**Kick-off: heavy-lift inspection drone**

Survey and inspection crews want to fly laser scanners and camera heads along bridges, masts and power lines. They drive to the site in a van, and one person sets up. We will build them a battery-powered multirotor drone that packs down for transport. Plan for 120 a year.

**Targets**
- Payload 8 kg; take-off mass no more than 25 kg, the limit of our operating category.
- 48 minutes in the air without payload.
- No wider than 2.7 m over the turning propellers.
- Packed, with batteries carried separately: inside a case of 1.0 x 1.0 x 0.5 m.
- A payload 320 mm tall hangs clear of the ground.
- Set-up and battery change by hand, without tools.
- With one motor dead it still comes down level; heading may be lost.
- Survey-grade position and heading beside steel structures.

**Loads**
- Flight at 1.5 g at 25 kg, even if half the rotors carry it; 2.5 g on the payload mount.
- 3 g shocks in landing and handling.
- A hand pushing with 100 N on the deck or sideways at an arm's tip, in use or packed.

**Environment:** -20 to 45 °C, rain to IP43.

**It must take**
- Our stock battery packs: 44.4 V, 16 Ah, 210 x 78 x 145 mm, 4.3 kg each. The number is open.
- Our payload spigot: 30 mm diameter, 16 mm long, with a 6 mm key and a 6 mm cross hole at mid-length.

**Cost:** airframe parts under 4,000 euros per aircraft, without packs, motors and electronics. Keep tooling modest.

**Shop:** we are a small aircraft builder with printers, lathes, machining centres and an assembly room. Local suppliers do castings, composites, sheet and tube work, plastics and rubber moulding, extrusions, forgings, coatings and circuit boards.

---

**What the brief loads onto each arm**

At 25 kg and 1.5 g, with three rotors carrying everything, one rotor lifts 25 x 9.81 x 1.5 / 3 = 123 N. The payload mount sees 8 x 9.81 x 2.5, about 200 N. A 3 g landing on four feet puts 184 N on each. The 100 N hand matters most at the joints, because an arm is a long lever.

**Six rotors**

A quad has the largest discs for a given width, but with a dead motor it stays up only by spinning fast. With six, the motor opposite the dead one is shut down and four balanced rotors remain, at the cost of heading control.

Eight rotors also survive a failure. At the 2.7 m limit, with 74 mm between discs, eight discs have 347 mm radius and 3.0 m² in all; six have 425 mm and 3.4 m². Six therefore hover on less power and need fewer joints.

I take 742 mm propellers on a motor radius of 815.5 mm. The discs clear each other by 73.5 mm and the span is 2.37 m.

**Two packs**

Without packs the design mass is about 9.5 kg. Three packs would bring it to 22.4 kg and leave 2.6 kg for payload. One pack holds 710 Wh, or 888 W for 48 minutes, against an ideal hover power of about 625 W; that asks for 70 % overall efficiency. Two packs give 1,421 Wh and 18.1 kg. They allow 1,776 W against an ideal 940 W, so 53 % is enough.

**Rotor drive**

At 25 kg each rotor lifts 41 N. Ideal power is 254 W; with a figure of merit of 0.65 that is 390 W, or 1.4 N m at an estimated 2,600 rpm. Flight at 1.5 g, or hover on four rotors, needs 61 N, about 2.2 N m.

A bought 100 rpm/V outrunner gives 1.9 N m rated and 3.8 N m peak, and drives directly. Hover on four rotors is above its rating, so it must be short. Three rotors alone at 1.5 g would need about 4.3 N m each, which it cannot give; 123 N remains the load for the structure. A reducer would give more torque, but adds mass and wear. Two 6801 bearings carry the thrust; 123 N is small against their static rating of roughly 0.9 kN.

The blades fold on 6 mm shoulder screws. At the unloaded 4,440 rpm, a 45 g blade with its centre about 150 mm out pulls 1.5 kN. In double shear that is 26 MPa. The shoulder bears in both the hub and its cap, which keeps bending out of the thread.

**Folding into half a metre of height**

Arms that fold down would hang 479 mm below their hinges, with 250 mm of mast above: 729 mm, too tall. The arms therefore swing sideways through 140 degrees about vertical pins. A straight arm would run into the hub, so each has an S-bend that lifts it by 58 mm. Its underside then passes 11.5 mm above the deck.

The legs fold too. The two of a pair cross beside the belly, so one clevis stops its leg at 106 degrees and the other at 90.

**Arms: bent aluminium tube**

A moulded carbon arm would be lighter and stiffer, but 720 a year of hand-laid S-shapes do not fit the cost aim. I use 6061 tube, 25 x 40 x 2 mm, bent soft and hardened to T6. At the end of the root sleeve the moment is 123 N x 412 mm = 51 N m, about 22 MPa, against a yield of 240 MPa. Static strength is ample; stiffness is the price, as the check shows.

**A hinge without play**

The root fitting turns on an 8 mm steel pin in two bronze bushes. Flight gives 57 N m at the pin. Even if the bushes take all of it, 22.5 mm apart, each carries 2.5 kN, or 33 MPa.

A brass hook latches the open arm. A plain latch would rattle as motor torque reverses, so two rubber pads push the arm against the hook with 5 N m, more than the motor's 3.8 when new; what remains once the rubber has set must be measured. With this preload, a 100 N push at the tip pulls the hook with about 1.2 kN. Thumb and hand open it, with no tool.

**Hub: two thin plates, far apart**

One 3 mm plate weighs as much as two of 1.5 mm, but two plates 50 mm apart are several hundred times stiffer in bending. The arm's 57 N m becomes about 1.1 kN in each plate. The plates are laser-cut aluminium, 7075 above and 6061 below; carbon sheet loses on cost. Milled hinge blocks, ribs and hexagonal standoffs join them.

The speed controllers sit on the ribs, behind vented walls. The six walls are alike, so 720 a year justify one injection mould in ASA, with draft and 3 mm walls. The belly is one per aircraft, so it is formed from ASA sheet on a simple tool. The three kinds of tip cap are printed.

**Batteries and payload by hand**

Both packs sit in one rack that drops through a 282 x 220 mm well and stands on the bottom plate. Two moulded ends and two tie rods make the rack. Ramps push back two index plungers, which then snap in. Drawn and turned, the plungers stay open, so both hands can lift the 9 kg.

The payload coupling takes the keyed spigot and a 6 mm ball lock pin. It hangs from a plate standing on eight rubber buffers. They are in compression, 25 N each at 2.5 g, so a torn buffer drops nothing. The coupling's bore is drawn at the spigot's own 30 mm; the buyer's tolerance must set its clearance.

**Wires through a moving joint**

Three phase wires pass a rubber grip in the hinge block, a slack loop and a rounded guide in the arm's root. Folding uses up slack and does not pull on plugs. At full throttle six motors draw 240 A; with about 20 A for the rest, each pack socket carries 130 A if both packs share evenly, only 7 % under its 140 A peak. The sharing must be measured and throttle capped; we ask the buyer what a pack can give.

Two satellite receivers stand on masts 488 mm apart, which gives heading without relying on a compass near steel.

**Assembly and service**

Arms, ribs and rack are built on the bench. The bottom plate takes standoffs, ribs, walls, hinge blocks and avionics. Then the arms are pinned and plugged in, the wire slots are sealed and the deck closes the hub. Belly, payload mount, legs and propellers follow; the rack comes last. Bullet connectors pull out through the arm's grommet hole, so a motor changes without soldering.

**Check against the brief**

- Payload with take-off mass: missed. 18.1 + 8 = 26.1 kg, so 25 kg allows 6.9 kg. The aluminium parts may bring the aircraft to an estimated 20.6 kg, which would leave 4.4 kg. It must be weighed. To carry 8 kg it must fly on one pack, in a second rack made up beforehand, which shifts the balance by 12 mm: 20.6 - 4.3 + 8 = 24.3 kg, with 0.7 kg left for all other changes. Hover at 374 W a rotor, with drives at an assumed 85 %, then draws 6 x 374 / (0.85 x 44.4) + 20 = 79 A, and full throttle 260 A, through one plug and socket good for 70 A steady and 140 A peak: both must be a heavier type, and throttle capped to suit them and the pack. The pack's full 16 Ah then last 16 / 79 = 0.2 hours, about 12 minutes of hover.
- 48 minutes: missed at 20.6 kg; to be tested at 18.1 kg. It uses the packs' full capacity, and at 20.6 kg the efficiency needed rises from 53 to 64 %; the drives alone would need 64 / 65 = 98 %. Larger propellers, at most 425 mm in radius within the 2.7 m, bring that only to 98 x 371 / 425 = 86 %, so the aluminium parts must be lighter too; packed size and motor torque have to be worked out again.
- Width: met, 2.37 m.
- Packed size: met as drawn, about 0.87 m across the blade tips and 0.45 m high.
- Payload height: met; the coupling's underside is 367 mm up, 47 mm more than the payload needs.
- Work without tools: met by layout. The arms must be folded in rounds, to 75, 110, 130 and 140 degrees, and the legs only with the rack out. One person must also hold the aircraft up while pinning the legs: to be tried, or a stand added.
- Dead motor: to be tested. The four remaining motors run above their rated torque, so the descent must be prompt; how long they last must be worked out.
- Position and heading: to be tested.
- Flight at 1.5 g: missed on half the rotors, for lack of motor torque; on all six it needs 2.2 N m, under the peak. We ask the buyer: must three rotors fly it, or only their arms bear it? Motors for over 4.3 N m add mass. The stresses above in arm and bushes are low; the complete load path, with the payload mount at 2.5 g, is to be tested.
- 3 g in landing and handling: to be tested. The leg's stop bears on a strip of about 7 mm² with 1.8 kN, or 260 MPa. Landing on two feet doubles that, past 7075's yield of about 500 MPa: the strip must grow.
- 100 N by hand: to be tested. On a packed arm it puts 6.9 kN on stop faces of about 22 mm², or 310 MPa, high even for 7075. The 8 mm hinge pin takes the same force and bends at about 670 MPa. The stop must sit further from it, with larger faces.
- Temperature: to be tested; EPDM and ASA are chosen for it.
- IP43: missed for the hub, which is vented, and the motors, with 8 mm holes in their bases; to be tested for the cased units in it and the gasketed belly. Every plug and socket in and on the hub must be a sealed type, which costs more and takes room; the motors must be a rainproof type.
- Cost: not costed; parts and tooling, with two injection moulds, must be priced before release. Bent tube, laser-cut plates, the formed belly and repeated mouldings serve it.

The main weak spot is vibration. I estimate the arm's sideways mode at 38 to 41 Hz, inside the 37 to 43 Hz of rotor speed in hover. The first aircraft needs a tap test and balanced propellers. Resonance could crack an arm in flight, so a wider tube, with wider end fittings and hinge block, must lift the mode clear of hover speed. They add mass, and have to be sized together with the larger propellers, which turn slower on longer arms.

**Too heavy, and resonant in hover**

The model that follows has none of these changes yet. The wider tube and the propellers hold up the first flight, the others delivery to crews.

design.py (build123d, millimetres) builds the pieces and their assembly, and ends with product, the parts list, where each made piece names the folder of its shop programs. Its other words: bodies: what moves as one, the first standing still; joins: how the copies of a body hold; joints: a tree, each at 0 in the pose drawn; stops: copies that meet at the end of a range; springs: their two ends; cables: drawn only; order: each copy with the way it comes from, and how far; show: about six seconds of the product at work; carries: the load of its use; yearly: how many are made in a year; spec: the ratings, loads, sizes and flows of such a product; drives: what moves each axis; tools: tool points with their payload; balances: it walks, flies, swims or balances. Part 1 of 4:

FILE: design.py
"""Folding heavy-lift inspection hexacopter, standing with its arms and legs out and its blades folded."""
import functools
import math

from build123d import *


def sin(degrees):
    return math.sin(math.radians(degrees))


def cos(degrees):
    return math.cos(math.radians(degrees))


# Metric threads
PITCH = {2.5: 0.45, 3: 0.5, 4: 0.7, 5: 0.8, 8: 1}  # M8 is the fine thread, M8x1
CLEAR = {2.5: 2.8, 3: 3.2, 4: 4.2}
SINK = {3: 6.8, 4: 9.1}  # countersinks for ISO 10642
LEAD_IN = 0.4  # chamfer at the mouth of a fit
PIN_PRESS = 0.01  # the seat of an m6 pin is reamed so much under size

# Hub: two star plates; x runs along an arm, y across it
ARMS = 6
ARM_STEP = 360 / ARMS
HUB_Z = 507  # middle of the hub over the floor
HUB_GAP = 50
PLATE = 1.5
FLOOR_Z = HUB_Z - HUB_GAP / 2  # upper face of the bottom plate
BELLY_Z = FLOOR_Z - PLATE
DECK_Z = HUB_Z + HUB_GAP / 2 + PLATE
WAIST = 216  # from the centre to a bay between two arms
BAY_R = 115
BAY_ANGLE = 42  # half of a bay's arc; the edge runs on straight
BAY_ARC = BAY_R * math.radians(BAY_ANGLE)
BAY_RUN = 194  # along the edge, from the middle of a bay to a point's corner
POINT_X = 360
POINT_R = 5
PIN_COVER_R = 7  # each plate reaches over the hinge pins and is screwed to them
SLOT_R = 1.6
POINT_SLOTS = [[(298, 21), (291, 31), (272, 20), (279, 12)], [(266, 31), (256, 43), (226, 27), (242, 17)]]
INNER_SLOT = [(230, 49), (211, 59), (192, 48), (210, 36)]
SMALL_SLOT = [(218, 15), (200, 25), (200, 12)]
BAY_WINDOWS = [[(10, 180), (37, 183), (33, 208), (10, 205)], [(42, 166), (66, 168), (72, 181), (46, 176)]]
WELL_X, WELL_Y = 141, 110  # half sizes of the battery well in the deck
STANDOFF_AF = 4.5
DECK_POSTS = [(189, 60), (146, 135), (141, 158), (80, 159), (30, 158)]  # in each quarter
WIRE_SLOT = (18, 30)
END_SLOT_AT, SIDE_SLOT_AT, PACK_SLOT_AT = (123, 45), (32, 121), (123, 88)
SLOT_CORNER, SEAL_LAP, SEAL_T = 3, 2, 3

# Hub walls
DRAFT = 1
WALL_T = 3
WALL_BACK = WAIST - 25
WALL_SETBACK = 0.5
WALL_RUN = 160
WALL_POSTS = (38, 97, 149)  # along the edge from the middle of the bay
WALL_POST_INSET = 6
WALL_POST_D, WALL_POST_BORE, WALL_POST_MOUTH = 9.4, 5.8, 6.3
WALL_VENTS = (68, 124)
VENT_W, VENT_H = 13, 33
DISH_W, DISH_H, DISH_DEPTH = 38, 48, 2
PANEL_W, PANEL_H, PANEL_DEPTH = 30, 34, 1.5
WALL_NOTCH, WALL_NOTCH_R = 4.5, 50
GATE_PAD = (1, 8)  # high and wide, behind the middle panel

# Ribs and speed controllers
RIB_SCREWS = (195, 231, 264, 300)
RIB_T = 5
RIB_END = 6
RIB_POST = 9
RIB_CHORD = 5
RIB_R = 3.2
RIB_THREAD = 8
RIB_X = (RIB_SCREWS[0] + RIB_SCREWS[-1]) / 2
ESC_L, ESC_H, ESC_T = 72, 34, 16
ESC_SCREWS = 82
ESC_EAR = 2
ESC_IN, ESC_OUT = RIB_X - ESC_L / 2, RIB_X + ESC_L / 2
MOTOR_PLUG_W, SUPPLY_PLUG_W, PLUG_H, PLUG_IN, PLUG_OUT = 21, 15.6, 8.2, 7, 8  # MR60 and XT60
MOTOR_POLES, SUPPLY_POLES = 6, 7.2  # from pole to pole
PLUG_Y, MOTOR_PLUG_Z, SUPPLY_PLUG_Z, THROTTLE_Z = (RIB_T + ESC_T) / 2, 5, -8, 9
LEAD_PLUG, COAX_D, LEAD_PLUG_IN, LEAD_PLUG_OUT = (5, 3.6), 3.6, 3, 3
BULLET_D, BULLET_L, BULLET_X, BULLET_PITCH = 5, 20, 704, 7
PACK_WIRE, ESC_WIRE, PHASE_WIRE, AUX_WIRE, THIN_WIRE = 6.5, 3.6, 3, 2.4, 1.6
PHASE_PITCH, PHASE_Z = 3.1, 7
BELL_CLEAR = 3  # the motor's stiff leads are bent down so far under the rim of its bell

# Arm fold; sizes along x count from the joint face
JOINT_X = 357
HINGE = (-1, -23.5)
FOLD = 140
PIN_D = 6  # of the legs and the blades
HINGE_D, HINGE_PIN_D, PIN_THREAD, PIN_CHAMFER = 8, 7.97, 8, 0.3
HINGE_HEAD_D, PIN_HEAD_D, PIN_HEAD_CHAMFER = 10, 9.97, 0.1  # the pin's head runs in the upper jaw
JOINT_GAP, FOLD_HOME = 0.4, -0.59  # pressed home by hand, the arm closes this gap and unloads its latch
DOWEL_D, DOWEL_L, DOWEL_OUT, DOWEL_HOLE, DOWEL_Y = 3, 8, 1.4, 3.05, 16
BLOCK_L, BLOCK_W = 47, 44
BLOCK_SCREWS = 30  # square
BLOCK_CENTRE = -22
JAW_T = 8
BLOCK_THREAD = JAW_T + 3
JAW_GAP = HUB_GAP - 2 * JAW_T
JAW_RELIEF = 0.8  # under the upper jaw, so that the disc springs slide in before they are pressed
JAW_HOLE = 24
BACK_T, CHEEK_T = 5, 4
CHEEK_END = -14
LUG_R = 8
HORN_START, HORN_END = 2, 12  # the face that stops the folded arm, along its sleeve from the hinge
BLOCK_R = 7.5
BACK_WINDOW, WINDOW_R = (26, 21), 3.2
GRIP_SQUEEZE, GRIP_SLIT, GRIP_PHASE_Y, GRIP_THIN_Y, GRIP_WIRE_Z = 0.4, 0.5, 5, -7.5, 5
CHEEK_FLUTES, FLUTE_SPAN = (10, 15), (-42, -20)  # heights over and under the middle; from and to
CATCH_X, CATCH_L, CATCH_H = -19, 11, 10
BUSH_D, BUSH_L, BUSH_FLANGE, BUSH_T, BUSH_BORE = 10, 9.5, 15, 1, 8.02
HINGE_DISC, HINGE_DISC_H = (16, 8.2, 0.9), 1  # outside, inside, thick; as fitted, 1.25 when free
# Two pads of 80 Shore A push the open arm against its latch with 5 N m, more than the motor's peak torque, and so take up all play and wear
PAD, PAD_SQUEEZE, PAD_Y, PAD_NOTCH_END, PAD_NOTCH_SLANT = (12, 7, 4), 0.55, 1.5, 11, 0.5
PAD_X = PAD_SQUEEZE - PAD[2]
TONGUE_H = JAW_GAP - 2 * (BUSH_T + HINGE_DISC_H)
KNUCKLE_R = 7
SLEEVE_L, SLEEVE_W, SLEEVE_H, SLEEVE_CHAMFER = 46, 30, 45, 4
SLEEVE_FLOOR = 10
SLEEVE_GROOVES = (16, 27, 38)
GROOVE_W, GROOVE_DEPTH = 3, 1.2
ROOT_WINDOW, ROOT_WINDOW_R = (18, 24), 6.2
GUIDE_L, GUIDE_WALL, GUIDE_FLANGE, GUIDE_T, GUIDE_MOUTH = 8, 1.2, 2, 2, 2.5
ROOT_BOLT_X = 19
EAR_H, EAR_TOP, EAR_END = 24, 24.5, 3
GLUE_GAP = 0.1

# Arm latch; sizes count from its pivot
LATCH = (-2, 20.5)
LATCH_H, LATCH_SLOT = 8, 8.4
LATCH_PIN_D, LATCH_EYE = 4, 4.03  # the pin is pressed in the ears, and the latch turns on it
LATCH_OPEN = 14
LATCH_TAIL = 13
LATCH_UNDER = (LATCH_TAIL * sin(LATCH_OPEN) - (LATCH[1] - SLEEVE_W / 2)) / cos(LATCH_OPEN)
LATCH_TOOTH = CATCH_X - LATCH[0]
LATCH_REST = BLOCK_W / 2 - LATCH[1]
LATCH_RAKE, LATCH_TIP, LATCH_RELIEF = 2, -2, 1.4  # the pads' load holds the raked tooth shut: it lifts only while the arm is pressed home
SPRING_X = 8.5
SPRING_D, SPRING_WIRE, SPRING_COILS, SPRING_FREE = 4.2, 0.5, 5, 10.3
SPRING_BORE, SPRING_POCKET, SPRING_SEAT = 4.6, 4, 1
SPRING_FITTED = LATCH[1] + LATCH_UNDER + SPRING_SEAT - (SLEEVE_W / 2 - SPRING_POCKET)

ARM_W, ARM_H, ARM_R, ARM_WALL = 25, 40, 5, 2
ARM_START, BEND_X, ARM_END = JOINT_X + SLEEVE_FLOOR, 477, 835
RISE, BEND_R, BEND_ANGLE = 58, 60, 41
SLOPE_L = (RISE - 2 * BEND_R * (1 - cos(BEND_ANGLE))) / sin(BEND_ANGLE)
BEND_END = BEND_X + 2 * BEND_R * sin(BEND_ANGLE) + SLOPE_L * cos(BEND_ANGLE)
GROMMET_X, GROMMET_HOLE, GROMMET_BORE, GROMMET_SLOT = 752, 16, 12, (9.4, 4.4)
INSERT_PITCH, INSERT_H, INSERT_THREAD = 13, 8, 9
INSERT_W = ARM_W - 2 * ARM_WALL - 2 * GLUE_GAP

# Motor mounts and tip caps
MOTOR_X = 815.5
MOUNT_L, MOUNT_T, MOUNT_CHEEK, MOUNT_DROP, MOUNT_R = 41, 4, 3, 16, 5
MOUNT_BOLT_Z = -11  # under the arm's top
MOUNT_HOLE, MOUNT_HOLE_Z = 9, -9
MOUNT_SLIT, MOUNT_SLIT_Z = (8, 2.8), -3.5
MOUNT_CENTRE_HOLE = 14
MOTOR_SCREWS = (28, 14)
CAP_PLUG, CAP_SCREW_X = 9, -4.5
LAMP_CAP_L, NOSE_L, NOSE_Z = 6, 19, 2
LAMP_D, LAMP_L = 13, 3.5
ANTENNA_X, ANTENNA_Z = 8, -7
ANTENNA_D, ANTENNA_L = 13, 168
JACK_D, JACK_FLANGE, JACK_TAIL = 6.35, 1, 4.5  # SMA, 1/4-36
JACK_NUT, JACK_FLOOR, CAP_WAY = (8, 1.6), 2.5, 8.4  # the nut, across flats and thick, lies in a pocket of the cap

# Motors: 8108 outrunners, 36 slots and 42 magnets
MOTOR_Z = RISE + ARM_H / 2 + MOUNT_T
MOTOR_D, MOTOR_H = 87, 24
MOTOR_BASE_D, MOTOR_BASE_T = 54, 4
STATOR_D, STATOR_Z, STATOR_H, STATOR_BORE = 81, 7, 8, 58
SLOTS, MAGNETS = 36, 42
SHAFT_D, BEARING_D, BEARING_W = 12, 21, 5  # bearing 6801
BEARING_ZS = (3, 13)
BELL_Z, BELL_TOP, BELL_BORE = 4, 20.5, 84.6
PROP_CIRCLE, SPIGOT_D = 23, 10

# Propellers
PIVOT_Y = 34
PROP_W, PROP_T, PROP_DISC = 24, 5, 32
PROP_CAP_T, PROP_CAP_HOLE, CAP_THREAD = 4, 6.05, 7.5
SHOULDER_L, BLADE_THREAD, BOSS_D = 20, 5, 12  # the shoulder bears in the cap and in a seat of the hub, so its thread isn't bent
PROP_SLOT, PROP_SLOT_X = (32, 4.4), 7.4  # a key reaches the four hub screws through these
ROOT_R, ROOT_T = 11, 11
WASHER_D, WASHER_T = 20, 1
# A soft disc spring presses each root with 140 N: 110 N mm of friction against 50 of the blade's weight
BLADE_DISC, BLADE_DISC_H = (12.5, 6.2, 0.35), 0.5  # outside, inside, thick; as fitted, 0.8 when free
PROP_GAP = ROOT_T + 2 * WASHER_T + BLADE_DISC_H
SHOULDER_SEAT = SHOULDER_L - PROP_CAP_T - PROP_GAP
BOSS_H = SHOULDER_SEAT + BLADE_THREAD - PROP_T
TOE_IN = 3
STOP_R, STOP_AT = 3, 8
STOP = (STOP_AT * cos(TOE_IN) - (ROOT_R + STOP_R) * sin(TOE_IN), PIVOT_Y - STOP_AT * sin(TOE_IN) - (ROOT_R + STOP_R) * cos(TOE_IN))
# from the pivot, leading edge y and z, trailing edge y and z, thickness
BLADE_ROWS = [(11.5, 10.5, 5.5, -10.5, 5.5, 10), (28, 11, 8, -14, 3.5, 9), (55, 13, 11, -32, -2.5, 6.5), (85, 14, 12, -44, -5, 5.2),
              (130, 13.5, 11.5, -41, -2.5, 4.2), (190, 12, 11, -30, 2, 3.2), (250, 11, 10.5, -21, 5, 2.6), (295, 10, 10, -16, 6, 2.2),
              (314, 10, 9.5, -14, 6, 2), (326, 6, 6, -14, 3.5, 1.8), (337, 0, -0.5, -13, -1.5, 1.4)]

# Legs; sizes count from the pivot, x toward the splay
LEG_ARMS = (1, 2, 4, 5)
LEG_HEADINGS = (10, 170, 190, 350)
LEG_DROP = 25  # pivot under the bottom plate
SPLAY = 16
# Of each pair the upper leg folds first and lies level; the lower one crosses under it
LOWER_FOLD, UPPER_FOLD = 90, 106
LEG_D, LEG_BORE = 25, 22
LEG_OFFSET = 3
FLANGE_T, FLANGE_SIZE, FLANGE_R, FLANGE_TURN = 4, 45, 11, 5
FLANGE_CIRCLE = BLOCK_SCREWS * math.sqrt(2)
CLEVIS_W, CLEVIS_GAP, CLEVIS_R, CLEVIS_BACK, CLEVIS_FRONT = 24.5, 12.2, 8, -13, 18.5
LEG_TONGUE_W, LEG_TONGUE_R = 12, 7
RELIEF_D, RELIEF_IN = 6.2, 2.1  # drilled in the corners of the gap
RELIEF_SPOTS = [(RELIEF_IN - LEG_TONGUE_R, s * (CLEVIS_GAP / 2 - RELIEF_IN)) for s in (1, -1)]
LEG_PIN_D = 5.96
LOCK_Z, LOCK_TOP = 12, 18
SOCKET_D, SOCKET_TOP, SOCKET_END, SOCKET_FLOOR = 30, -11, -44, -14
CLAMP_X, CLAMP_ZS, CLAMP_END, CLAMP_W, CLAMP_TOP, SLIT = -13.5, (-23, -38), -18, 14, -15, 1.6
SOCKET_BORE, SPOT_FACE = 25.05, 6.2
SOCKET_FLUTES, FLUTE_D, FLUTE_DEPTH, FLUTE_L = (45, 68), 10, 0.7, 15  # angles from the outer side
SAW_D, SAW_AT = 40, (-26.5, -31)  # the slit runs out in the arc of its saw
FOOT_D, FOOT_L, FOOT_R, FOOT_BORE, FOOT_DEPTH = 32, 56, 12, 25.1, 44
FOOT_GROOVES = (10, 26)
FOOT_END = (BELLY_Z - LEG_DROP + LEG_OFFSET * sin(SPLAY) - (FOOT_D / 2 - FOOT_R) * sin(SPLAY) - FOOT_R) / cos(SPLAY) + FOOT_R
LEG_L = FOOT_END - (FOOT_L - FOOT_DEPTH) + SOCKET_FLOOR

# Ball lock pins of the legs and the payload
LOCK_D, LOCK_HOLE, LOCK_TIP, LOCK_KNOB = 5.96, 6.1, 7, 12
LEG_GRIP, PAYLOAD_GRIP = 25, 45

# Index plungers of the rack, M8x1; drawn back and turned, they stay back, so both hands are free to lift
PLUNGER_THREAD, PLUNGER_PIN, PLUNGER_TRAVEL, PLUNGER_HEX, PLUNGER_KNOB, PLUNGER_KNOB_H = 15, 4, 4, 5, 18, 17

BELLY_T = 2.1  # what forming leaves of a 0.100 in sheet
BELLY_TOP, BELLY_BOTTOM, BELLY_DEPTH = (132, 132), (115, 102), 47.5  # inside, half sizes
BELLY_CORNER, BELLY_EDGE = 18, 5
BELLY_FLANGE = (162, 153)
BELLY_SCREWS = [(155, 0), (155, 85), (115, 146), (0, 146)]  # in each quarter
RECESS_W, RECESS_Y, RECESS_R = 42, 109, 2
GASKET_W, GASKET_T, GASKET_OFF, GASKET_R = 4, 1.5, 5, 4  # its middle runs round the mouth, inside every screw
GASKET_GROOVE, GASKET_DEPTH = 5, 1  # the flange seats on the plate with the foam squeezed by a third
PORT_Z = -26
OUTLET_YS, OUTLET_HOLE, OUTLET_SCREWS = (-33, -7, 19), 12, 22  # XT30
PORT_YS, PORT_D, PORT_HOLE = (-76, 57), 14, 14.25  # M14x1
PANEL_NUT_AF, PANEL_NUT_T = 17, 2.5
PORT_TAIL, BUTTON_TAIL = 9, 12
O_RING, RING_GROOVE = (15, 1.5), 1.1  # under each head, squeezed by a quarter
DRAIN_AT, DRAIN_HOLE, SCREEN_D, SCREEN_T = (95, 80), 3, 10, 0.4  # in each quarter of the floor, under a screen of 0.5 mesh
BUTTON_X, BUTTON_Z = 38, -21
WHIP_Y, WHIP_Z, WHIP_L = -88, -35, 106
XT90_ARM, XT90_AT, XT90_SIZE, XT90_SCREWS = 5, (214, 30), (21, 11), 30

# Payload mount
RAIL_X, RAIL_Z, RAIL_D, RAIL_L = 72, 409, 15, 294
POST_Y, POST_W, POST_T, POST_H, POST_FOOT, POST_FOOT_T = 113, 30, 6, 41, 23, 4
POST_SCREWS, POST_SCREW_Y = 20, 18  # a key passes the rails and hangers, so the mount comes off whole
HANGER_Z, HANGER_SCREWS, HANGER_T = 443, 20, 7
RING_R, RING_BORE, PINCH_Z, PINCH_END, PINCH_W = 11, 15.05, 13.5, 17.5, 12
CARRIER_Y, CARRIER_T, CARRIER_W, CARRIER_SCREWS, CARRIER_THREAD = 102, 10, 28, 16, 9
DAMPER_Z, DAMPER_T, DAMPER_W, DAMPER_L = 375, 5, 38, 60
BUFFER_YS, BUFFER_D, BUFFER_H = (58, 80), 12, 10
LATTICE_Z, LATTICE_T = DAMPER_Z + DAMPER_T + BUFFER_H, 4
LATTICE_OUTLINE = [(0, 33), (24, 36), (62, 88), (82, 88), (82, 50), (36, 20), (33, 0)]  # a quarter
LATTICE_WINDOWS = [[(29, 35), (36, 26), (43, 43)], [(33, 42), (44, 50), (46, 59)], [(43, 30), (58, 40), (49, 44)],
                   [(50, 50), (63, 46), (62, 62)], [(51, 57), (62, 69), (62, 80)]]
COUPLING_D, COUPLING_H, COUPLING_BORE, COUPLING_DEPTH = 45, 23, 30, 16
COUPLING_FLUTES, COUPLING_LOCK_Z, COUPLING_CIRCLE, COUPLING_WAY = 8, -15, 36, 14
COUPLING_CAP, COUPLING_CAP_T, COUPLING_THREAD = 43, 3, 8
KEYWAY_W, KEYWAY_END = 6.2, 19  # for the spigot's 6 mm key

# Batteries and their rack
PACK_L, PACK_W, PACK_H, PACK_Y = 210, 78, 145, 66
PACK_Z = 6  # over the bottom plate
LEAD_AT, LEAD_PITCH, LEAD_TOP = (89, 45), 14, 700
SLEEVE_D, SLEEVE_BORE, SLEEVE_RIB, SLEEVE_SEAT = 11, 7.6, 4.4, 4
INLET_AT, INLET_SIZE, INLET_SCREWS, INLET_H, BOOT_H = (161, 90), (17, 30), 39, 10, 30  # AS150U
RACK_T, RACK_LIP, RACK_PLAY = 2.5, 8, 0.4
OUTER_LIP = 16  # it still laps a pack that has slid to the other end while the plate springs outward
RACK_FILLET = RACK_T / 2  # wherever two walls meet
SPRUE_D, SPRUE_Z, SPRUE_DRAFT = 4.4, 61, 1.5  # the rack end's sprue is cut off level with its outer lips, in the free room between the packs
PACK_PAD, LID_PAD, PAD_GAP, PACK_PAD_Z = (100, 5, 3), (14, 5, 3), 2, 62  # foam takes up a pack that is 1 mm larger or smaller
RACK_X = PACK_L / 2 + PAD_GAP
RACK_TAPER = (4, 14)  # leads the rack into its well
RACK_FOOT = WELL_X - RACK_X - RACK_PLAY
RACK_TOE = [(0, 0), (RACK_FOOT - RACK_TAPER[0], 0), (RACK_FOOT, RACK_TAPER[1])]
RACK_CHEEK = [*RACK_TOE, (RACK_FOOT, 56), (45, 70), (45, 92), (41, 139), (RACK_T, 155), (0, 155)]
RACK_WINDOWS = [[(13, 130), (36, 130), (15, 105)], [(38, 124), (40, 96), (19, 101)], [(9, 12), (26, 12), (26, 58), (9, 58)]]
RACK_RIB = [*RACK_TOE, (RACK_FOOT, 80), (13, 108), (10, 120), (0, 120)]
RACK_H, RACK_BRIDGE, GRIP_Z = 120, 45, 132
ROD_D, ROD_ZS, ROD_THREAD = 8, (22, 105), 10
RACK_LOCK_Z, RACK_LOCK_HOLE, BARREL_D, BARREL_FLOOR, BARREL_GAP = 75, 5, 20, 4, 0.6
RAMP_W, RAMP_BACK, RAMP_ZS = 4.5, 6, (-4, -16)  # under the barrel: the sinking rack pushes the plunger back, and it snaps in
BRACKET_X, BRACKET_W, BRACKET_T = 155, 40, 7
BRACKET_SIDE = [(-10, 0), (25, 0), (25, 14), (5, 46), (0, 46), (0, 4), (-10, 4)]
BRACKET_GUSSET, BRACKET_FLOOR, BRACKET_SCREWS = 4, 10, (17, 22)

# GNSS masts
MAST_X, MAST_D, MAST_BORE, MAST_TOP = 244, 7, 5, 198
MAST_BASE_D, MAST_BASE_H, MAST_FLANGE, MAST_FLANGE_T, MAST_STUD, MAST_FLOOR, MAST_WAY = 11, 38, 17, 2, 8, 10, 4.5
MAST_CONE, MAST_CHAMFER, MAST_SOCKET = 6, 0.7, 7.1
MAST_RELIEF = (6.6, 1.6)  # behind the thread
HOLDER_Z, HOLDER_H, HOLDER_D = 147, 61, 30
GNSS_D, GNSS_H = 67, 15

# Electronics in the belly
BOARD_SIZE, BOARD_R, BOARD_T, BOARD_DROP, BOARD_SCREWS = (140, 120), 4, 1.6, 40, (55, 30)
AUTOPILOT, AUTOPILOT_SCREWS = (95, 45, 14), (40, 16)
RADIO, RADIO_Y, RADIO_SCREWS = (70, 30, 13), 45, 28
REGULATOR, REGULATOR_X, REGULATOR_SCREWS = (25, 50, 12), 80, 20
PACK_PADS = [(63, 40), (63, 53)]  # plus, minus; the other half of the board is turned by 180
ESC_PADS = [[(63, 8), (63, 18)], [(32, 53), (22, 53)], [(-22, 53), (-32, 53)]]
REGULATOR_PADS = [(63, -10), (63, -17)]
OUTLET_PADS, SENSE_PAD = [(63, -44), (55, -52)], (-58, 48)
PACK_HOLE, ESC_HOLE, AUX_HOLE = 4.5, 2.8, 1.6  # for 8, 12 and 16 AWG
# Sockets in the modules' undersides
THROTTLE_PORTS, GNSS_PORT, SENSE_PORT = [(43, 8), (24, 14), (-24, 14)], (43, -8), (-43, 0)  # all but the last in both halves
PANEL_PORTS, WHIP_PORT = [(32, -18), (32, 18), (38, 18), (-38, -18)], (-32, -18)
LINK_PORTS, RADIO_PORT, COAX_X = [(-32, 18), (38, -18)], (-24, 0), 12
INPUT_PORT, LAMP_PORTS = (6, -13.5), [(0, 12), (-7, 12), (-7, -12), (-1, -12)]
SIDE_PORT_Z, OUTPUT_YS = -7, (-20, -3, 5)

LOW = (Align.CENTER, Align.CENTER, Align.MIN)
HIGH = (Align.CENTER, Align.CENTER, Align.MAX)
SIGNS = (1, -1)


def quarters(points):
    """Each point and its mirror images in x and y."""
    return list(dict.fromkeys((sx * x, sy * y) for x, y in points for sx in SIGNS for sy in SIGNS))


def both_halves(points):
    return [(s * x, s * y) for s in SIGNS for x, y in points]


def facing(at, normal, x_dir=None):
    """A place whose z points along the normal."""
    return Plane(at, x_dir=x_dir, z_dir=normal).location


def bore(d, depth):
    """A flat-bottomed hole from each current place down."""
    Cylinder(d / 2, depth, align=HIGH, mode=Mode.SUBTRACT)


def fitted(d, depth):
    """A hole with a lead-in from each current place down."""
    bore(d, depth)
    Cone(d / 2 - LEAD_IN, d / 2 + LEAD_IN, 2 * LEAD_IN, align=HIGH, mode=Mode.SUBTRACT)


def countersunk(d, depth):
    """A hole for an ISO 10642 screw from each current place down."""
    bore(CLEAR[d], depth)
    Cone(0, SINK[d] / 2, SINK[d] / 2, align=HIGH, mode=Mode.SUBTRACT)


def both_ends(spots, half):
    """Places on the upper and the lower face of a piece that is centred on z = 0."""
    return [facing((x, y, s * half), (0, 0, s)) for x, y in spots for s in SIGNS]


def tap_depths(d, length):
    """How deep the tap and its drill go for a blind thread."""
    return length, length + 3 * PITCH[d]


def tapped(d, length):
    """A blind thread from each current place down, with its core hole."""
    bore(d, length)
    bore(d - PITCH[d], tap_depths(d, length)[1])


def rounded(points, radius):
    with BuildSketch() as outline:
        Polygon(*points, align=None)
        fillet(outline.vertices(), radius)
    face = outline.sketch.face()
    return face if face.normal_at().Z > 0 else -face


def nearest(shapes, *points):
    return [shapes.sort_by_distance(p)[0] for p in points]


def on_edge(run, inset=0):
    """A place on the edge of the bay that faces +x, so far along it and inside it; its z points out of the hub."""
    angle = max(-BAY_ANGLE, min(BAY_ANGLE, math.degrees(run / BAY_R)))
    out, along = Vector(cos(angle), -sin(angle)), Vector(sin(angle), cos(angle))
    at = Vector(WAIST + BAY_R, 0) - out * (BAY_R + inset) + along * (run - BAY_R * math.radians(angle))
    return Plane(at, x_dir=along, z_dir=out)


def turned(point, angle):
    return (point[0] * cos(angle) - point[1] * sin(angle), point[0] * sin(angle) + point[1] * cos(angle))


def round_hub(points, start=0):
    return [turned(p, start + k * ARM_STEP) for k in range(ARMS) for p in points]


WALL_POST_SPOTS = [tuple(on_edge(s * run, WALL_POST_INSET).origin)[:2] for s in SIGNS for run in WALL_POSTS]
STANDOFF_SPOTS = round_hub(WALL_POST_SPOTS, ARM_STEP / 2) + quarters(DECK_POSTS)
DECK_SPOTS = STANDOFF_SPOTS + round_hub([(x, 0) for x in RIB_SCREWS])
BLOCK_HOLES = [(BLOCK_CENTRE + x, y) for x, y in quarters([(BLOCK_SCREWS / 2, BLOCK_SCREWS / 2)])]
BLOCK_SPOTS = round_hub([(JOINT_X + x, y) for x, y in BLOCK_HOLES])
DOWEL_HOLES = [(BLOCK_CENTRE, s * DOWEL_Y) for s in SIGNS]
DOWEL_SPOTS = round_hub([(JOINT_X + x, y) for x, y in DOWEL_HOLES])
DECK_DOWEL_SPOTS = both_halves(DOWEL_SPOTS[:1])
PIN_SPOTS = round_hub([(JOINT_X + HINGE[0], HINGE[1])])
INLET_SPOTS = [(s * INLET_AT[0], s * INLET_AT[1] + t * INLET_SCREWS / 2) for s in SIGNS for t in SIGNS]
BRACKET_SPOTS = quarters([(BRACKET_X + BRACKET_SCREWS[0], BRACKET_SCREWS[1] / 2)])
XT90_PLACES = [Rot(0, 0, XT90_ARM * ARM_STEP) * Pos(XT90_AT[0], s * XT90_AT[1]) for s in SIGNS]
XT90_SPOTS = [turned((XT90_AT[0] + t * XT90_SCREWS / 2, s * XT90_AT[1]), XT90_ARM * ARM_STEP) for s in SIGNS for t in SIGNS]
WIRE_PLACES = [Pos(x, y) for x, y in quarters([END_SLOT_AT]) + both_halves([PACK_SLOT_AT])] + [Pos(x, y) * Rot(0, 0, 90) for x, y in quarters([SIDE_SLOT_AT])]
BELLY_SPOTS = quarters(BELLY_SCREWS)
POST_SPOTS = quarters([(RAIL_X + s * POST_SCREWS / 2, POST_Y + POST_SCREW_Y) for s in SIGNS])
BOARD_SPOTS = quarters([BOARD_SCREWS])
AVIONICS_SPOTS = quarters([AUTOPILOT_SCREWS, (RADIO_SCREWS, RADIO_Y), (REGULATOR_X, REGULATOR_SCREWS)])
COUPLING_SPOTS = [turned((COUPLING_CIRCLE / 2, 0), 45 + 90 * k) for k in range(4)]
BUFFER_SPOTS = quarters([(RAIL_X, y) for y in BUFFER_YS])
PROP_SPOTS = [turned((PROP_CIRCLE / 2, 0), 45 + 90 * k) for k in range(4)]
MOTOR_SPOTS = quarters([(MOTOR_SCREWS[0] / 2, MOTOR_SCREWS[1] / 2)])
PRESS_NUT_HOLE = 4.2


# Hub

@functools.cache
def star():
    """The outline and the lightening slots that both plates share."""
    corner, tangent = (tuple(on_edge(run).origin)[:2] for run in (BAY_RUN, BAY_ARC))
    with BuildSketch() as outline:
        with BuildLine():
            for k in range(ARMS):
                bay = (k + 0.5) * ARM_STEP
                a, b, c, d = (turned((x, s * y), bay) for (x, y), s in ((corner, -1), (tangent, -1), (tangent, 1), (corner, 1)))
                Line(a, b)
                ThreePointArc(b, turned((WAIST, 0), bay), c)
                Line(c, d)
                ThreePointArc(d, turned((POINT_X, 0), bay + ARM_STEP / 2), turned((corner[0], -corner[1]), bay + ARM_STEP))
        make_face()
        fillet([v for v in outline.vertices() if math.hypot(v.X, v.Y) > JOINT_X - BLOCK_L], POINT_R)
        with Locations(*PIN_SPOTS):
            Circle(PIN_COVER_R)
        for k in range(ARMS):
            for s in SIGNS:
                flank = k in LEG_ARMS and s * sin(2 * k * ARM_STEP) < 0
                inner = [] if k == XT90_ARM else [SMALL_SLOT] if flank else [INNER_SLOT, SMALL_SLOT]
                for slot in POINT_SLOTS + inner:
                    add(rounded([turned((x, s * y), k * ARM_STEP) for x, y in slot], SLOT_R), mode=Mode.SUBTRACT)
        for sx, sy in quarters([(1, 1)]):
            for window in BAY_WINDOWS:
                add(rounded([(sx * x, sy * y) for x, y in window], SLOT_R), mode=Mode.SUBTRACT)
    return outline.sketch


def make_top_plate():
    with BuildPart() as plate:
        with BuildSketch():
            add(star())
            RectangleRounded(2 * WELL_X, 2 * WELL_Y, 3, mode=Mode.SUBTRACT)
            with Locations(INLET_AT, (-INLET_AT[0], -INLET_AT[1])):
                RectangleRounded(INLET_SIZE[0] + 0.4, INLET_SIZE[1] + 0.4, 4, mode=Mode.SUBTRACT)
            for spots, d in ((DECK_SPOTS + INLET_SPOTS, CLEAR[3]), (BLOCK_SPOTS + PIN_SPOTS + BRACKET_SPOTS, CLEAR[4]), (DECK_DOWEL_SPOTS, DOWEL_HOLE), (quarters([(MAST_X, 0)]), 8.3)):
                with Locations(*spots):
                    Circle(d / 2, mode=Mode.SUBTRACT)
        extrude(amount=PLATE)
    return plate.part


def make_bottom_plate():
    with BuildPart() as plate:
        with BuildSketch():
            add(star())
            with Locations(*WIRE_PLACES):
                RectangleRounded(*WIRE_SLOT, SLOT_CORNER, mode=Mode.SUBTRACT)
            with Locations(*XT90_PLACES):
                RectangleRounded(XT90_SIZE[0] + 0.4, XT90_SIZE[1] + 0.4, 2, mode=Mode.SUBTRACT)
            for spots, d in ((DECK_SPOTS + XT90_SPOTS + BOARD_SPOTS + AVIONICS_SPOTS, CLEAR[3]), (BLOCK_SPOTS + PIN_SPOTS, CLEAR[4]), (DOWEL_SPOTS, DOWEL_HOLE),
                             (BELLY_SPOTS + POST_SPOTS, PRESS_NUT_HOLE)):
                with Locations(*spots):
                    Circle(d / 2, mode=Mode.SUBTRACT)
        extrude(amount=PLATE)
    return plate.part


def wall_line(inset, run=WALL_RUN):
    """Draws a bay's edge, set in by so much, and gives its ends."""
    a, b, c, d, e = (on_edge(along, inset).origin for along in (-run, -BAY_ARC, 0, BAY_ARC, run))
    Line(a, b)
    ThreePointArc(b, c, d)
    Line(d, e)
    return a, e


def behind_wall(inset, run=WALL_RUN):
    """What lies between such a line and the hub's middle."""
    with BuildSketch() as region:
        with BuildLine():
            a, e = wall_line(inset, run)
            Polyline(a, (WALL_BACK, a.Y), (WALL_BACK, e.Y), e)
        make_face()
    return region.sketch


def make_hub_wall():
    """Leaves its mould along x; the standoffs' holes are cored from top and bottom."""
    flare = WALL_POST_D * sin(2 * DRAFT)
    with BuildSketch() as posts:
        with Locations(*WALL_POST_SPOTS):
            Polygon(*[(x, s * y) for s, row in ((1, 1), (-1, -1)) for x, y in [(0, WALL_POST_D / 2), (WALL_POST_D, WALL_POST_D / 2 + flare)][::row]], align=None)
            Circle(WALL_POST_D / 2)
        add(behind_wall(WALL_SETBACK + WALL_T - 0.3), mode=Mode.INTERSECT)
    with BuildPart() as wall:
        with BuildSketch():
            with BuildLine():
                for pair in zip(wall_line(WALL_SETBACK), wall_line(WALL_SETBACK + WALL_T)):
                    Line(*pair)
            make_face()
            add(posts.sketch)
            with Locations((WAIST - WALL_SETBACK - WALL_T, 0)):
                Rectangle(2 * GATE_PAD[0], GATE_PAD[1])
        extrude(amount=HUB_GAP / 2, both=True)
        with Locations(*both_ends(WALL_POST_SPOTS, HUB_GAP / 2)):
            Cone(WALL_POST_BORE / 2, WALL_POST_MOUTH / 2, HUB_GAP / 2, align=HIGH, mode=Mode.SUBTRACT)
        for run in [s * run for s in SIGNS for run in WALL_VENTS]:
            with BuildSketch(on_edge(run, -1.5)):
                RectangleRounded(DISH_W, DISH_H, 18)
            with BuildSketch(on_edge(run, WALL_SETBACK + DISH_DEPTH)):
                RectangleRounded(VENT_W + 7, VENT_H + 7, 9)
            loft(mode=Mode.SUBTRACT)
            place = on_edge(run, WALL_SETBACK + DISH_DEPTH)
            with BuildSketch(Plane(place.origin + Vector(VENT_W / 2, 0), x_dir=(0, 1, 0), z_dir=(1, 0, 0))):
                SlotOverall(VENT_H, VENT_W * place.z_dir.X, rotation=90)
            extrude(amount=-VENT_W - WALL_T, taper=DRAFT, mode=Mode.SUBTRACT)
        with BuildSketch(on_edge(0, -2)):
            RectangleRounded(PANEL_W + 3, PANEL_H + 3, 9.5)
        extrude(amount=-2 - WALL_SETBACK - PANEL_DEPTH, taper=DRAFT, mode=Mode.SUBTRACT)
        with BuildSketch(on_edge(0, WALL_SETBACK + PANEL_DEPTH)):
            RectangleRounded(PANEL_W - 3, PANEL_H - 3, 6.5)
        extrude(amount=PANEL_DEPTH - 0.5, taper=DRAFT)
        for s in SIGNS:
            with BuildSketch(on_edge(s * (WALL_RUN - WALL_NOTCH + WALL_NOTCH_R))):
                Circle(WALL_NOTCH_R)
            extrude(amount=-WALL_SETBACK - WALL_T, mode=Mode.SUBTRACT)
    return wall.part


def make_rib():
    """Lies flat: x along the arm, y up in the hub"""
    xs = [x - RIB_X for x in RIB_SCREWS]
    with BuildPart() as rib:
        with BuildSketch():
            Rectangle(xs[-1] - xs[0] + 2 * RIB_END, HUB_GAP)
            high = HUB_GAP / 2 - 2 * RIB_CHORD
            for a, b in (xs[:2], xs[2:]):
                with Locations(*[((a + b) / 2, s * HUB_GAP / 4) for s in SIGNS]):
                    RectangleRounded(b - a - RIB_POST, high, RIB_R, mode=Mode.SUBTRACT)
            with Locations(*[((xs[1] + xs[2]) / 2, s * HUB_GAP / 2) for s in SIGNS]):
                RectangleRounded(xs[2] - xs[1] - RIB_POST, HUB_GAP - 2 * RIB_CHORD, RIB_R, mode=Mode.SUBTRACT)
            with Locations(*quarters([(ESC_SCREWS / 2, 0)])):
                Circle(3 / 2, mode=Mode.SUBTRACT)
        extrude(amount=RIB_T / 2, both=True)
        with Locations(*[facing((x, s * HUB_GAP / 2, 0), (0, s, 0)) for x in xs for s in SIGNS]):
            tapped(3, RIB_THREAD)
    return rib.part


# Arm fold

def on_horn(along, out=None):
    """A point beside the folded arm's sleeve, from the hinge."""
    x, y = turned((along, -HINGE[1] - SLEEVE_W / 2 if out is None else out), -FOLD)
    return HINGE[0] + x, HINGE[1] + y


def make_hinge_block():
    half = BLOCK_W / 2
    with BuildPart() as block:
        with BuildSketch() as plan:
            root, notch, nose = (-20, -half), (PAD_X, PAD_NOTCH_END - PAD_NOTCH_SLANT), (-JOINT_GAP, half)
            Polygon((-BLOCK_L, -half), root, on_horn(HORN_END), on_horn(HORN_START), on_horn(-3.5, 6), HINGE, (PAD_X, -half), notch, (-JOINT_GAP, PAD_NOTCH_END), nose, (-BLOCK_L, half), align=None)
            with Locations(HINGE):
                Circle(LUG_R)
            fillet(nearest(plan.vertices(), root), BLOCK_R)
            fillet(nearest(plan.vertices(), (-BLOCK_L, -half), (-BLOCK_L, half), nose), 2)
            fillet(nearest(plan.vertices(), notch, (PAD_X, HINGE[1] + LUG_R)), 3.1)
            with Locations((BLOCK_CENTRE, 0)):
                Circle(JAW_HOLE / 2, mode=Mode.SUBTRACT)
        extrude(amount=HUB_GAP / 2, both=True)
        with BuildSketch(Plane.XZ.offset(CHEEK_T - half)):
            with Locations((BACK_T, JAW_RELIEF / 2)):
                RectangleRounded(2 * BLOCK_L, JAW_GAP + JAW_RELIEF, BLOCK_R)
        extrude(amount=2 * BLOCK_W, mode=Mode.SUBTRACT)
        with BuildSketch(Plane.XZ.offset(-half)):
            with Locations((CHEEK_END + BLOCK_L / 2, JAW_RELIEF / 2)):
                RectangleRounded(BLOCK_L, JAW_GAP + JAW_RELIEF, 3.2)
            with Locations((CATCH_X - CATCH_L / 2, 0)):
                RectangleRounded(CATCH_L, CATCH_H, 1.3)
        extrude(amount=CHEEK_T, mode=Mode.SUBTRACT)
        with BuildSketch(Plane.YZ.offset(-BLOCK_L)):
            RectangleRounded(*BACK_WINDOW, WINDOW_R)
        extrude(amount=BACK_T + 1, mode=Mode.SUBTRACT)
        with BuildSketch(Plane.XZ.offset(-half)):
            with Locations(*[(sum(FLUTE_SPAN) / 2, s * z) for z in CHEEK_FLUTES for s in SIGNS]):
                SlotOverall(FLUTE_SPAN[1] - FLUTE_SPAN[0], GROOVE_W)
        extrude(amount=GROOVE_DEPTH, mode=Mode.SUBTRACT)
        with Locations(*both_ends(DOWEL_HOLES, HUB_GAP / 2)):
            fitted(DOWEL_D - PIN_PRESS, JAW_T)
        with Locations(*both_ends(BLOCK_HOLES, HUB_GAP / 2)):
            bore(4, BLOCK_THREAD)
        for place, d in zip(both_ends([HINGE], HUB_GAP / 2), (HINGE_HEAD_D, HINGE_D)):
            with Locations(place):
                fitted(d, HUB_GAP / 2)
    return block.part


def screwed_pin(d, length, head=None):
    """A pivot pin with an M4 thread in each end; a head, across and long, lies at its end toward -z."""
    with BuildPart() as pin:
        Cylinder(d / 2, length)
        if head:
            with Locations((0, 0, -length / 2)):
                Cylinder(head[0] / 2, head[1], align=LOW)
            chamfer(pin.edges().filter_by(GeomType.CIRCLE).group_by(Axis.Z)[1].sort_by(SortBy.RADIUS)[-1], PIN_HEAD_CHAMFER)
        rims = pin.edges().filter_by(GeomType.CIRCLE).sort_by(Axis.Z)
        chamfer([rims[0], rims[-1]], PIN_CHAMFER)
        with Locations(*both_ends([(0, 0)], length / 2)):
            tapped(4, PIN_THREAD)
    return pin.part


def make_hinge_pin():
    """Goes in greased, head up. The lower screw draws it down onto the bottom plate, and so its shoulder presses the disc springs"""
    return screwed_pin(HINGE_PIN_D, HUB_GAP, head=(PIN_HEAD_D, JAW_T))


def flat_pad(size):
    with BuildPart() as pad:
        Box(*size, align=LOW)
    return pad.part


def make_joint_pad():
    return flat_pad(PAD)


def make_wire_grip():
    """Squeezed into the hinge block's window, it pinches the wires, so that folding doesn't pull at their plugs"""
    with BuildPart() as grip:
        with BuildSketch():
            RectangleRounded(*(size + GRIP_SQUEEZE for size in BACK_WINDOW), WINDOW_R)
            for y, span, d in ((GRIP_PHASE_Y, 2 * PHASE_PITCH, PHASE_WIRE), (GRIP_THIN_Y, PHASE_PITCH, THIN_WIRE)):
                with Locations((y, GRIP_WIRE_Z)):
                    SlotCenterToCenter(span, d, mode=Mode.SUBTRACT)
                    Rectangle(GRIP_SLIT, BACK_WINDOW[1], align=(Align.CENTER, Align.MIN), mode=Mode.SUBTRACT)
        extrude(amount=BACK_T)
    return grip.part


def make_wire_guide():
    """Lines the root fitting's window; the wires bend over its round mouth when the arm folds"""
    with BuildPart() as guide:
        for grow, length in ((-GLUE_GAP, -GUIDE_L), (GUIDE_FLANGE, GUIDE_T)):
            with BuildSketch():
                RectangleRounded(*(size + 2 * grow for size in ROOT_WINDOW), ROOT_WINDOW_R + grow)
            extrude(amount=length)
        with BuildSketch():
            RectangleRounded(*(size - 2 * GUIDE_WALL for size in ROOT_WINDOW), ROOT_WINDOW_R - GUIDE_WALL)
        extrude(amount=GUIDE_L, both=True, mode=Mode.SUBTRACT)
        fillet(guide.faces().sort_by(Axis.Z)[-1].inner_wires()[0].edges(), GUIDE_MOUTH)
    return guide.part


def make_root_fitting():
    half, back = SLEEVE_W / 2, HINGE[0] - KNUCKLE_R
    with BuildPart() as root:
        with BuildSketch(Plane.YZ) as section:
            Rectangle(SLEEVE_W, SLEEVE_H)
            chamfer(section.vertices(), SLEEVE_CHAMFER)
        extrude(amount=SLEEVE_L)
        with BuildSketch() as tongue:
            web = (HINGE[0] + KNUCKLE_R, -half)
            Polygon((back, HINGE[1]), (web[0], HINGE[1]), web, (12, -half), (12, half), (back, half), align=None)
            fillet(nearest(tongue.vertices(), web), 5.5)
            with Locations(HINGE):
                Circle(KNUCKLE_R)
        extrude(amount=TONGUE_H / 2, both=True)
        with BuildSketch() as ear:
            Polygon((back, 0), (12, 0), (12, half), (EAR_END, half), (EAR_END, EAR_TOP), (back, EAR_TOP), align=None)
            fillet(nearest(ear.vertices(), (EAR_END, half)), 5.5)
            fillet(ear.vertices().group_by(Axis.Y)[-1], 3.5)
        extrude(amount=EAR_H / 2, both=True)
        with Locations((0, half, 0)):
            Box(SLEEVE_L, EAR_TOP, LATCH_SLOT, align=(Align.CENTER, Align.MIN, Align.CENTER), mode=Mode.SUBTRACT)
        with BuildSketch(Plane.YZ.offset(SLEEVE_FLOOR)):
            RectangleRounded(ARM_W + 2 * GLUE_GAP, ARM_H + 2 * GLUE_GAP, ARM_R + GLUE_GAP)
        extrude(amount=SLEEVE_L, mode=Mode.SUBTRACT)
        chamfer(root.faces().sort_by(Axis.X)[-1].inner_wires()[0].edges(), LEAD_IN)
        with BuildSketch(Plane.YZ.offset(back)):
            RectangleRounded(*ROOT_WINDOW, ROOT_WINDOW_R)
        extrude(amount=SLEEVE_L, mode=Mode.SUBTRACT)
        for s in SIGNS:
            for plane, edge in ((Plane.XZ.offset(s * half), SLEEVE_H / 2), (Plane.XY.offset(s * SLEEVE_H / 2), half)):
                with BuildSketch(plane):
                    with Locations(*[(x, t * edge) for x in SLEEVE_GROOVES for t in SIGNS]):
                        SlotOverall(edge + 2, GROOVE_W, rotation=90)
                extrude(amount=GROOVE_DEPTH, both=True, mode=Mode.SUBTRACT)
        with Locations(*[facing((ROOT_BOLT_X + k * INSERT_PITCH, half, 0), (0, 1, 0)) for k in range(2)]):
            bore(CLEAR[4], SLEEVE_W)
        with Locations(facing((LATCH[0] + SPRING_X, half, 0), (0, 1, 0))):
            bore(SPRING_BORE, SPRING_POCKET)
        with Locations(*both_ends([HINGE], TONGUE_H / 2)):
            fitted(BUSH_D, TONGUE_H / 2)
        with Locations(*both_ends([LATCH], EAR_H / 2)):
            fitted(LATCH_PIN_D - PIN_PRESS, EAR_H / 2)
    return root.part

def make_latch():
    with BuildPart() as latch:
        with BuildSketch() as hook:
            back = [(LATCH_TAIL, 3.5), (-15, 8), (-18, 10), (-24, 10), (-26, 4)]
            tip = (LATCH_TOOTH - (LATCH_REST - LATCH_TIP) * sin(LATCH_RAKE), LATCH_TIP)
            Polygon((LATCH_TAIL, LATCH_UNDER), *back, (-19.5, LATCH_TIP), tip, (LATCH_TOOTH, LATCH_REST), (-10, LATCH_REST), (-5.5, -5.3), (2, -4.6), (5, LATCH_UNDER), align=None)
            fillet(nearest(hook.vertices(), *back, (-10, LATCH_REST), (5, LATCH_UNDER)), 2)
            with Locations((LATCH_TOOTH + LATCH_RELIEF, LATCH_REST)):
                Circle(LATCH_RELIEF, mode=Mode.SUBTRACT)
            Circle(LATCH_EYE / 2, mode=Mode.SUBTRACT)
        extrude(amount=LATCH_H / 2, both=True)
        with Locations(facing((SPRING_X, LATCH_UNDER, 0), (0, -1, 0))):
            bore(SPRING_BORE, SPRING_SEAT)
    return latch.part


def make_latch_spring():
    with BuildPart() as spring:
        with BuildSketch():
            Circle(SPRING_D / 2)
            Circle(SPRING_D / 2 - SPRING_WIRE, mode=Mode.SUBTRACT)
        extrude(amount=SPRING_FITTED)
    return spring.part


# Arms

ARM_HOLES = [(JOINT_X + ROOT_BOLT_X + k * INSERT_PITCH - ARM_START, 0, CLEAR[4]) for k in range(2)]
ARM_HOLES += [(MOTOR_X + s * INSERT_PITCH - ARM_START, RISE + ARM_H / 2 + MOUNT_BOLT_Z, CLEAR[4]) for s in SIGNS]
ARM_HOLES += [(ARM_END + CAP_SCREW_X - ARM_START, RISE, CLEAR[3])]


def make_arm():
    run, lift = BEND_R * sin(BEND_ANGLE), BEND_R * (1 - cos(BEND_ANGLE))
    a, d = (BEND_X - ARM_START, 0), (BEND_END - ARM_START, RISE)
    b, c = (a[0] + run, lift), (d[0] - run, RISE - lift)
    with BuildPart() as arm:
        with BuildLine(Plane.XZ) as path:
            Line((0, 0), a)
            RadiusArc(a, b, -BEND_R)
            Line(b, c)
            RadiusArc(c, d, BEND_R)
            Line(d, (ARM_END - ARM_START, RISE))
        with BuildSketch(Plane.YZ):
            RectangleRounded(ARM_W, ARM_H, ARM_R)
            RectangleRounded(ARM_W - 2 * ARM_WALL, ARM_H - 2 * ARM_WALL, ARM_R - ARM_WALL, mode=Mode.SUBTRACT)
        sweep(path=path.line)
        for x, z, size in ARM_HOLES:
            with Locations(facing((x, ARM_W / 2, z), (0, 1, 0))):
                bore(size, ARM_W)
        with Locations((GROMMET_X - ARM_START, 0, RISE + ARM_H / 2)):
            bore(GROMMET_HOLE, ARM_R)
    return arm.part


def make_arm_insert():
    """Keeps the tube from being crushed; its holes run along z"""
    with BuildPart() as insert:
        with BuildSketch():
            SlotCenterToCenter(2 * INSERT_PITCH, INSERT_H)
            with GridLocations(INSERT_PITCH, 0, 3, 1):
                Circle((4 - PITCH[4]) / 2, mode=Mode.SUBTRACT)
        extrude(amount=INSERT_W / 2, both=True)
        with Locations(*[facing((k * INSERT_PITCH, 0, s * INSERT_W / 2), (0, 0, s)) for k in (-1, 0, 1) for s in SIGNS]):
            bore(4, INSERT_THREAD)
    return insert.part


MOUNT_W = ARM_W + 2 * GLUE_GAP + 2 * MOUNT_CHEEK


def make_motor_mount():
    with BuildPart() as mount:
        with BuildSketch(Plane.XZ) as side:
            with Locations((0, MOUNT_T)):
                Rectangle(MOUNT_L, MOUNT_T + MOUNT_DROP, align=(Align.CENTER, Align.MAX))
            fillet(side.vertices().group_by(Axis.Y)[0], MOUNT_R)
            with Locations((0, MOUNT_HOLE_Z)):
                Circle(MOUNT_HOLE / 2, mode=Mode.SUBTRACT)
            for s in SIGNS:
                with Locations((s * INSERT_PITCH, MOUNT_BOLT_Z)):
                    Circle(CLEAR[4] / 2, mode=Mode.SUBTRACT)
                with Locations((s * INSERT_PITCH, MOUNT_SLIT_Z)):
                    SlotOverall(*MOUNT_SLIT, mode=Mode.SUBTRACT)
        extrude(amount=MOUNT_W / 2, both=True)
        Box(MOUNT_L, MOUNT_W - 2 * MOUNT_CHEEK, MOUNT_DROP, align=HIGH, mode=Mode.SUBTRACT)
        with Locations((0, 0, MOUNT_T)):
            bore(MOUNT_CENTRE_HOLE, MOUNT_T)
        with Locations(*[facing((x, y, 0), (0, 0, -1)) for x, y in MOTOR_SPOTS]):
            countersunk(4, MOUNT_T)
    return mount.part


def tip_cap(antenna, lamp):
    """Closes an arm's tip: x outward from the tube's end, z from its middle."""
    length, lift = (NOSE_L, NOSE_Z) if antenna else (LAMP_CAP_L, 0)
    plug_w, plug_h = (size - 2 * ARM_WALL - 0.4 for size in (ARM_W, ARM_H))
    with BuildPart() as cap:
        if antenna:
            for x, z, w, h, r in ((0, 0, ARM_W, ARM_H, ARM_R), (3, 0, ARM_W - 1, ARM_H - 4, 5.5), (14, lift - 1, 19, 20, 7), (length, lift, 16, 16.5, 7.5)):
                with BuildSketch(Plane.YZ.offset(x)):
                    with Locations((0, z)):
                        RectangleRounded(w, h, r)
            loft(ruled=True)
            with BuildSketch(Plane.YZ.offset(-1)):
                with Locations((0, 3.5)):
                    RectangleRounded(CAP_WAY, 12, 1)
            extrude(amount=14, mode=Mode.SUBTRACT)
            with BuildSketch(Plane.XY.offset(ANTENNA_Z + JACK_FLOOR)):
                with Locations((ANTENNA_X, 0)):
                    RegularPolygon(CAP_WAY / 2, 6, major_radius=False)
            extrude(amount=2 * JACK_FLOOR, mode=Mode.SUBTRACT)
            with Locations((ANTENNA_X, 0, ANTENNA_Z)):
                bore(ANTENNA_D + 0.4, ARM_H)
            with Locations((ANTENNA_X + ANTENNA_D / 2, 0, ANTENNA_Z)):
                Box(ANTENNA_D, ANTENNA_D + 0.4, ARM_H, align=HIGH, mode=Mode.SUBTRACT)
            with Locations((ANTENNA_X, 0, 0)):
                bore(JACK_D + 0.25, ARM_H)
        else:
            for step, (w, h, r) in enumerate(((ARM_W, ARM_H, ARM_R), (23.5, 35, 8), (21, 28, 9.5), (18, 20, 8.8))):
                with BuildSketch(Plane.YZ):
                    RectangleRounded(w, h, r)
                extrude(amount=(step + 1) * length / 4)
        with BuildSketch(Plane.YZ):
            RectangleRounded(plug_w, plug_h, ARM_R - ARM_WALL)
            with Locations((0, 4)):
                Rectangle(ARM_W, ARM_H, align=(Align.CENTER, Align.MIN), mode=Mode.SUBTRACT)
            with Locations((0, 5)):
                RectangleRounded(CAP_WAY, 15, 3, mode=Mode.SUBTRACT)
            with Locations((0, -11)):
                RectangleRounded(16, 10, 3, mode=Mode.SUBTRACT)
        extrude(amount=-CAP_PLUG)
        with Locations(facing((CAP_SCREW_X, ARM_W / 2, 0), (0, 1, 0))):
            bore(2.2, ARM_W)
        if lamp:
            with Locations(facing((length, 0, lift), (1, 0, 0))):
                bore(LAMP_D + 0.2, LAMP_L)
                bore(5, length)
    return cap.part


def make_front_cap():
    return tip_cap(antenna=False, lamp=True)


def make_side_cap():
    return tip_cap(antenna=True, lamp=False)


def make_rear_cap():
    return tip_cap(antenna=True, lamp=True)


# Propellers

def make_propeller_hub():
    with BuildPart() as hub:
        with BuildSketch() as plan:
            SlotCenterToCenter(2 * PIVOT_Y, PROP_W, rotation=90)
            Circle(PROP_DISC / 2)
            fillet([v for v in plan.vertices() if abs(v.Y) < PROP_DISC / 2 and abs(v.X) < PROP_W / 2 + 1], 6)
            with Locations(*PROP_SPOTS):
                Circle(CLEAR[3] / 2, mode=Mode.SUBTRACT)
        extrude(amount=PROP_T)
        with Locations(*quarters([(0, PIVOT_Y)])):
            Cylinder(BOSS_D / 2, BOSS_H, align=HIGH)
        with Locations(*[(0, s * PIVOT_Y, PROP_T) for s in SIGNS]):
            bore(5, PROP_T + BOSS_H)
            bore(PROP_CAP_HOLE, SHOULDER_SEAT)
        with BuildSketch(Plane.XY.offset(PROP_T)):
            with Locations(*quarters([(0, STOP[1])])):
                SlotCenterToCenter(2 * STOP[0], 2 * STOP_R)
        extrude(amount=PROP_GAP)
        with Locations(*[(0, s * STOP[1], PROP_T + PROP_GAP) for s in SIGNS]):
            tapped(3, CAP_THREAD)
        with Locations(facing((0, 0, 0), (0, 0, -1))):
            fitted(SPIGOT_D, PROP_T)
    return hub.part


def make_propeller_cap():
    with BuildPart() as cap:
        with BuildSketch():
            SlotCenterToCenter(2 * PIVOT_Y, PROP_W, rotation=90)
            with Locations(*quarters([(0, PIVOT_Y)])):
                Circle(PROP_CAP_HOLE / 2, mode=Mode.SUBTRACT)
            with Locations(*quarters([(0, STOP[1])])):
                Circle(CLEAR[3] / 2, mode=Mode.SUBTRACT)
            with Locations(*quarters([(PROP_SLOT_X, 0)])):
                SlotOverall(*PROP_SLOT, rotation=90, mode=Mode.SUBTRACT)
        extrude(amount=PROP_CAP_T)
    return cap.part


def even(rows, count):
    """Rows at even steps, on curves through the given ones that never overshoot them."""
    rates = [[(v - u) / (b[0] - a[0]) for u, v in zip(a, b)] for a, b in zip(rows, rows[1:])]
    slopes = [rates[0], *([2 * p * q / (p + q) if p * q > 0 else 0 for p, q in zip(a, b)] for a, b in zip(rates, rates[1:])), rates[-1]]
    for i in range(count):
        x = rows[0][0] + (rows[-1][0] - rows[0][0]) * i / (count - 1)
        k = sum(row[0] < x for row in rows[1:-1])
        h = rows[k + 1][0] - rows[k][0]
        t = (x - rows[k][0]) / h
        yield [(1 + 2 * t) * (1 - t) ** 2 * a + t * (1 - t) ** 2 * h * p + t * t * (3 - 2 * t) * b + t * t * (t - 1) * h * q for a, b, p, q in zip(rows[k], rows[k + 1], slopes[k], slopes[k + 1])]


def blade(hand):
    """Points along +x; its leading edge is toward +y if hand is 1."""
    sections = []
    for k, (x, lead_y, lead_z, trail_y, trail_z, thick) in enumerate(even(BLADE_ROWS, 34)):
        points = []
        for t in range(0, 360, 30):
            f = (1 + cos(t)) / 2
            rise = thick / 2 * sin(t) * (1 + 0.45 * cos(t) * min(k / 4, 1)) + 0.08 * (lead_y - trail_y) * f * (1 - f) * min(k / 4, 1)
            points.append((x, hand * (trail_y + f * (lead_y - trail_y)), trail_z + f * (lead_z - trail_z) + rise))
        sections.append(Face(Wire([Edge.make_spline([Vector(p) for p in points], periodic=True, parameters=list(range(13)))])))
    with BuildPart() as part:
        with BuildSketch():
            Circle(ROOT_R)
            Rectangle(12, 2 * ROOT_R, align=(Align.MIN, Align.CENTER))
            Circle(PIN_D / 2 + 0.03, mode=Mode.SUBTRACT)
        extrude(amount=ROOT_T)
        loft(sections)
    return part.part


def make_blade_ccw():
    return blade(1)


def make_blade_cw():
    return blade(-1)


# Legs

def web_z(fold):
    """The height of the web's underside, on which the folded socket stops."""
    return (SOCKET_D / 2 - LEG_OFFSET + CLEVIS_BACK * cos(fold - SPLAY)) / sin(fold - SPLAY)


def lock_holes(fold):
    """Where the lock pin goes through the cheeks with the leg down, and with it folded."""
    return [turned((0, LOCK_Z), -angle) for angle in (0, fold)]


def flange_spots(turn):
    return [turned((FLANGE_CIRCLE / 2, 0), turn + 90 * k) for k in range(4)]
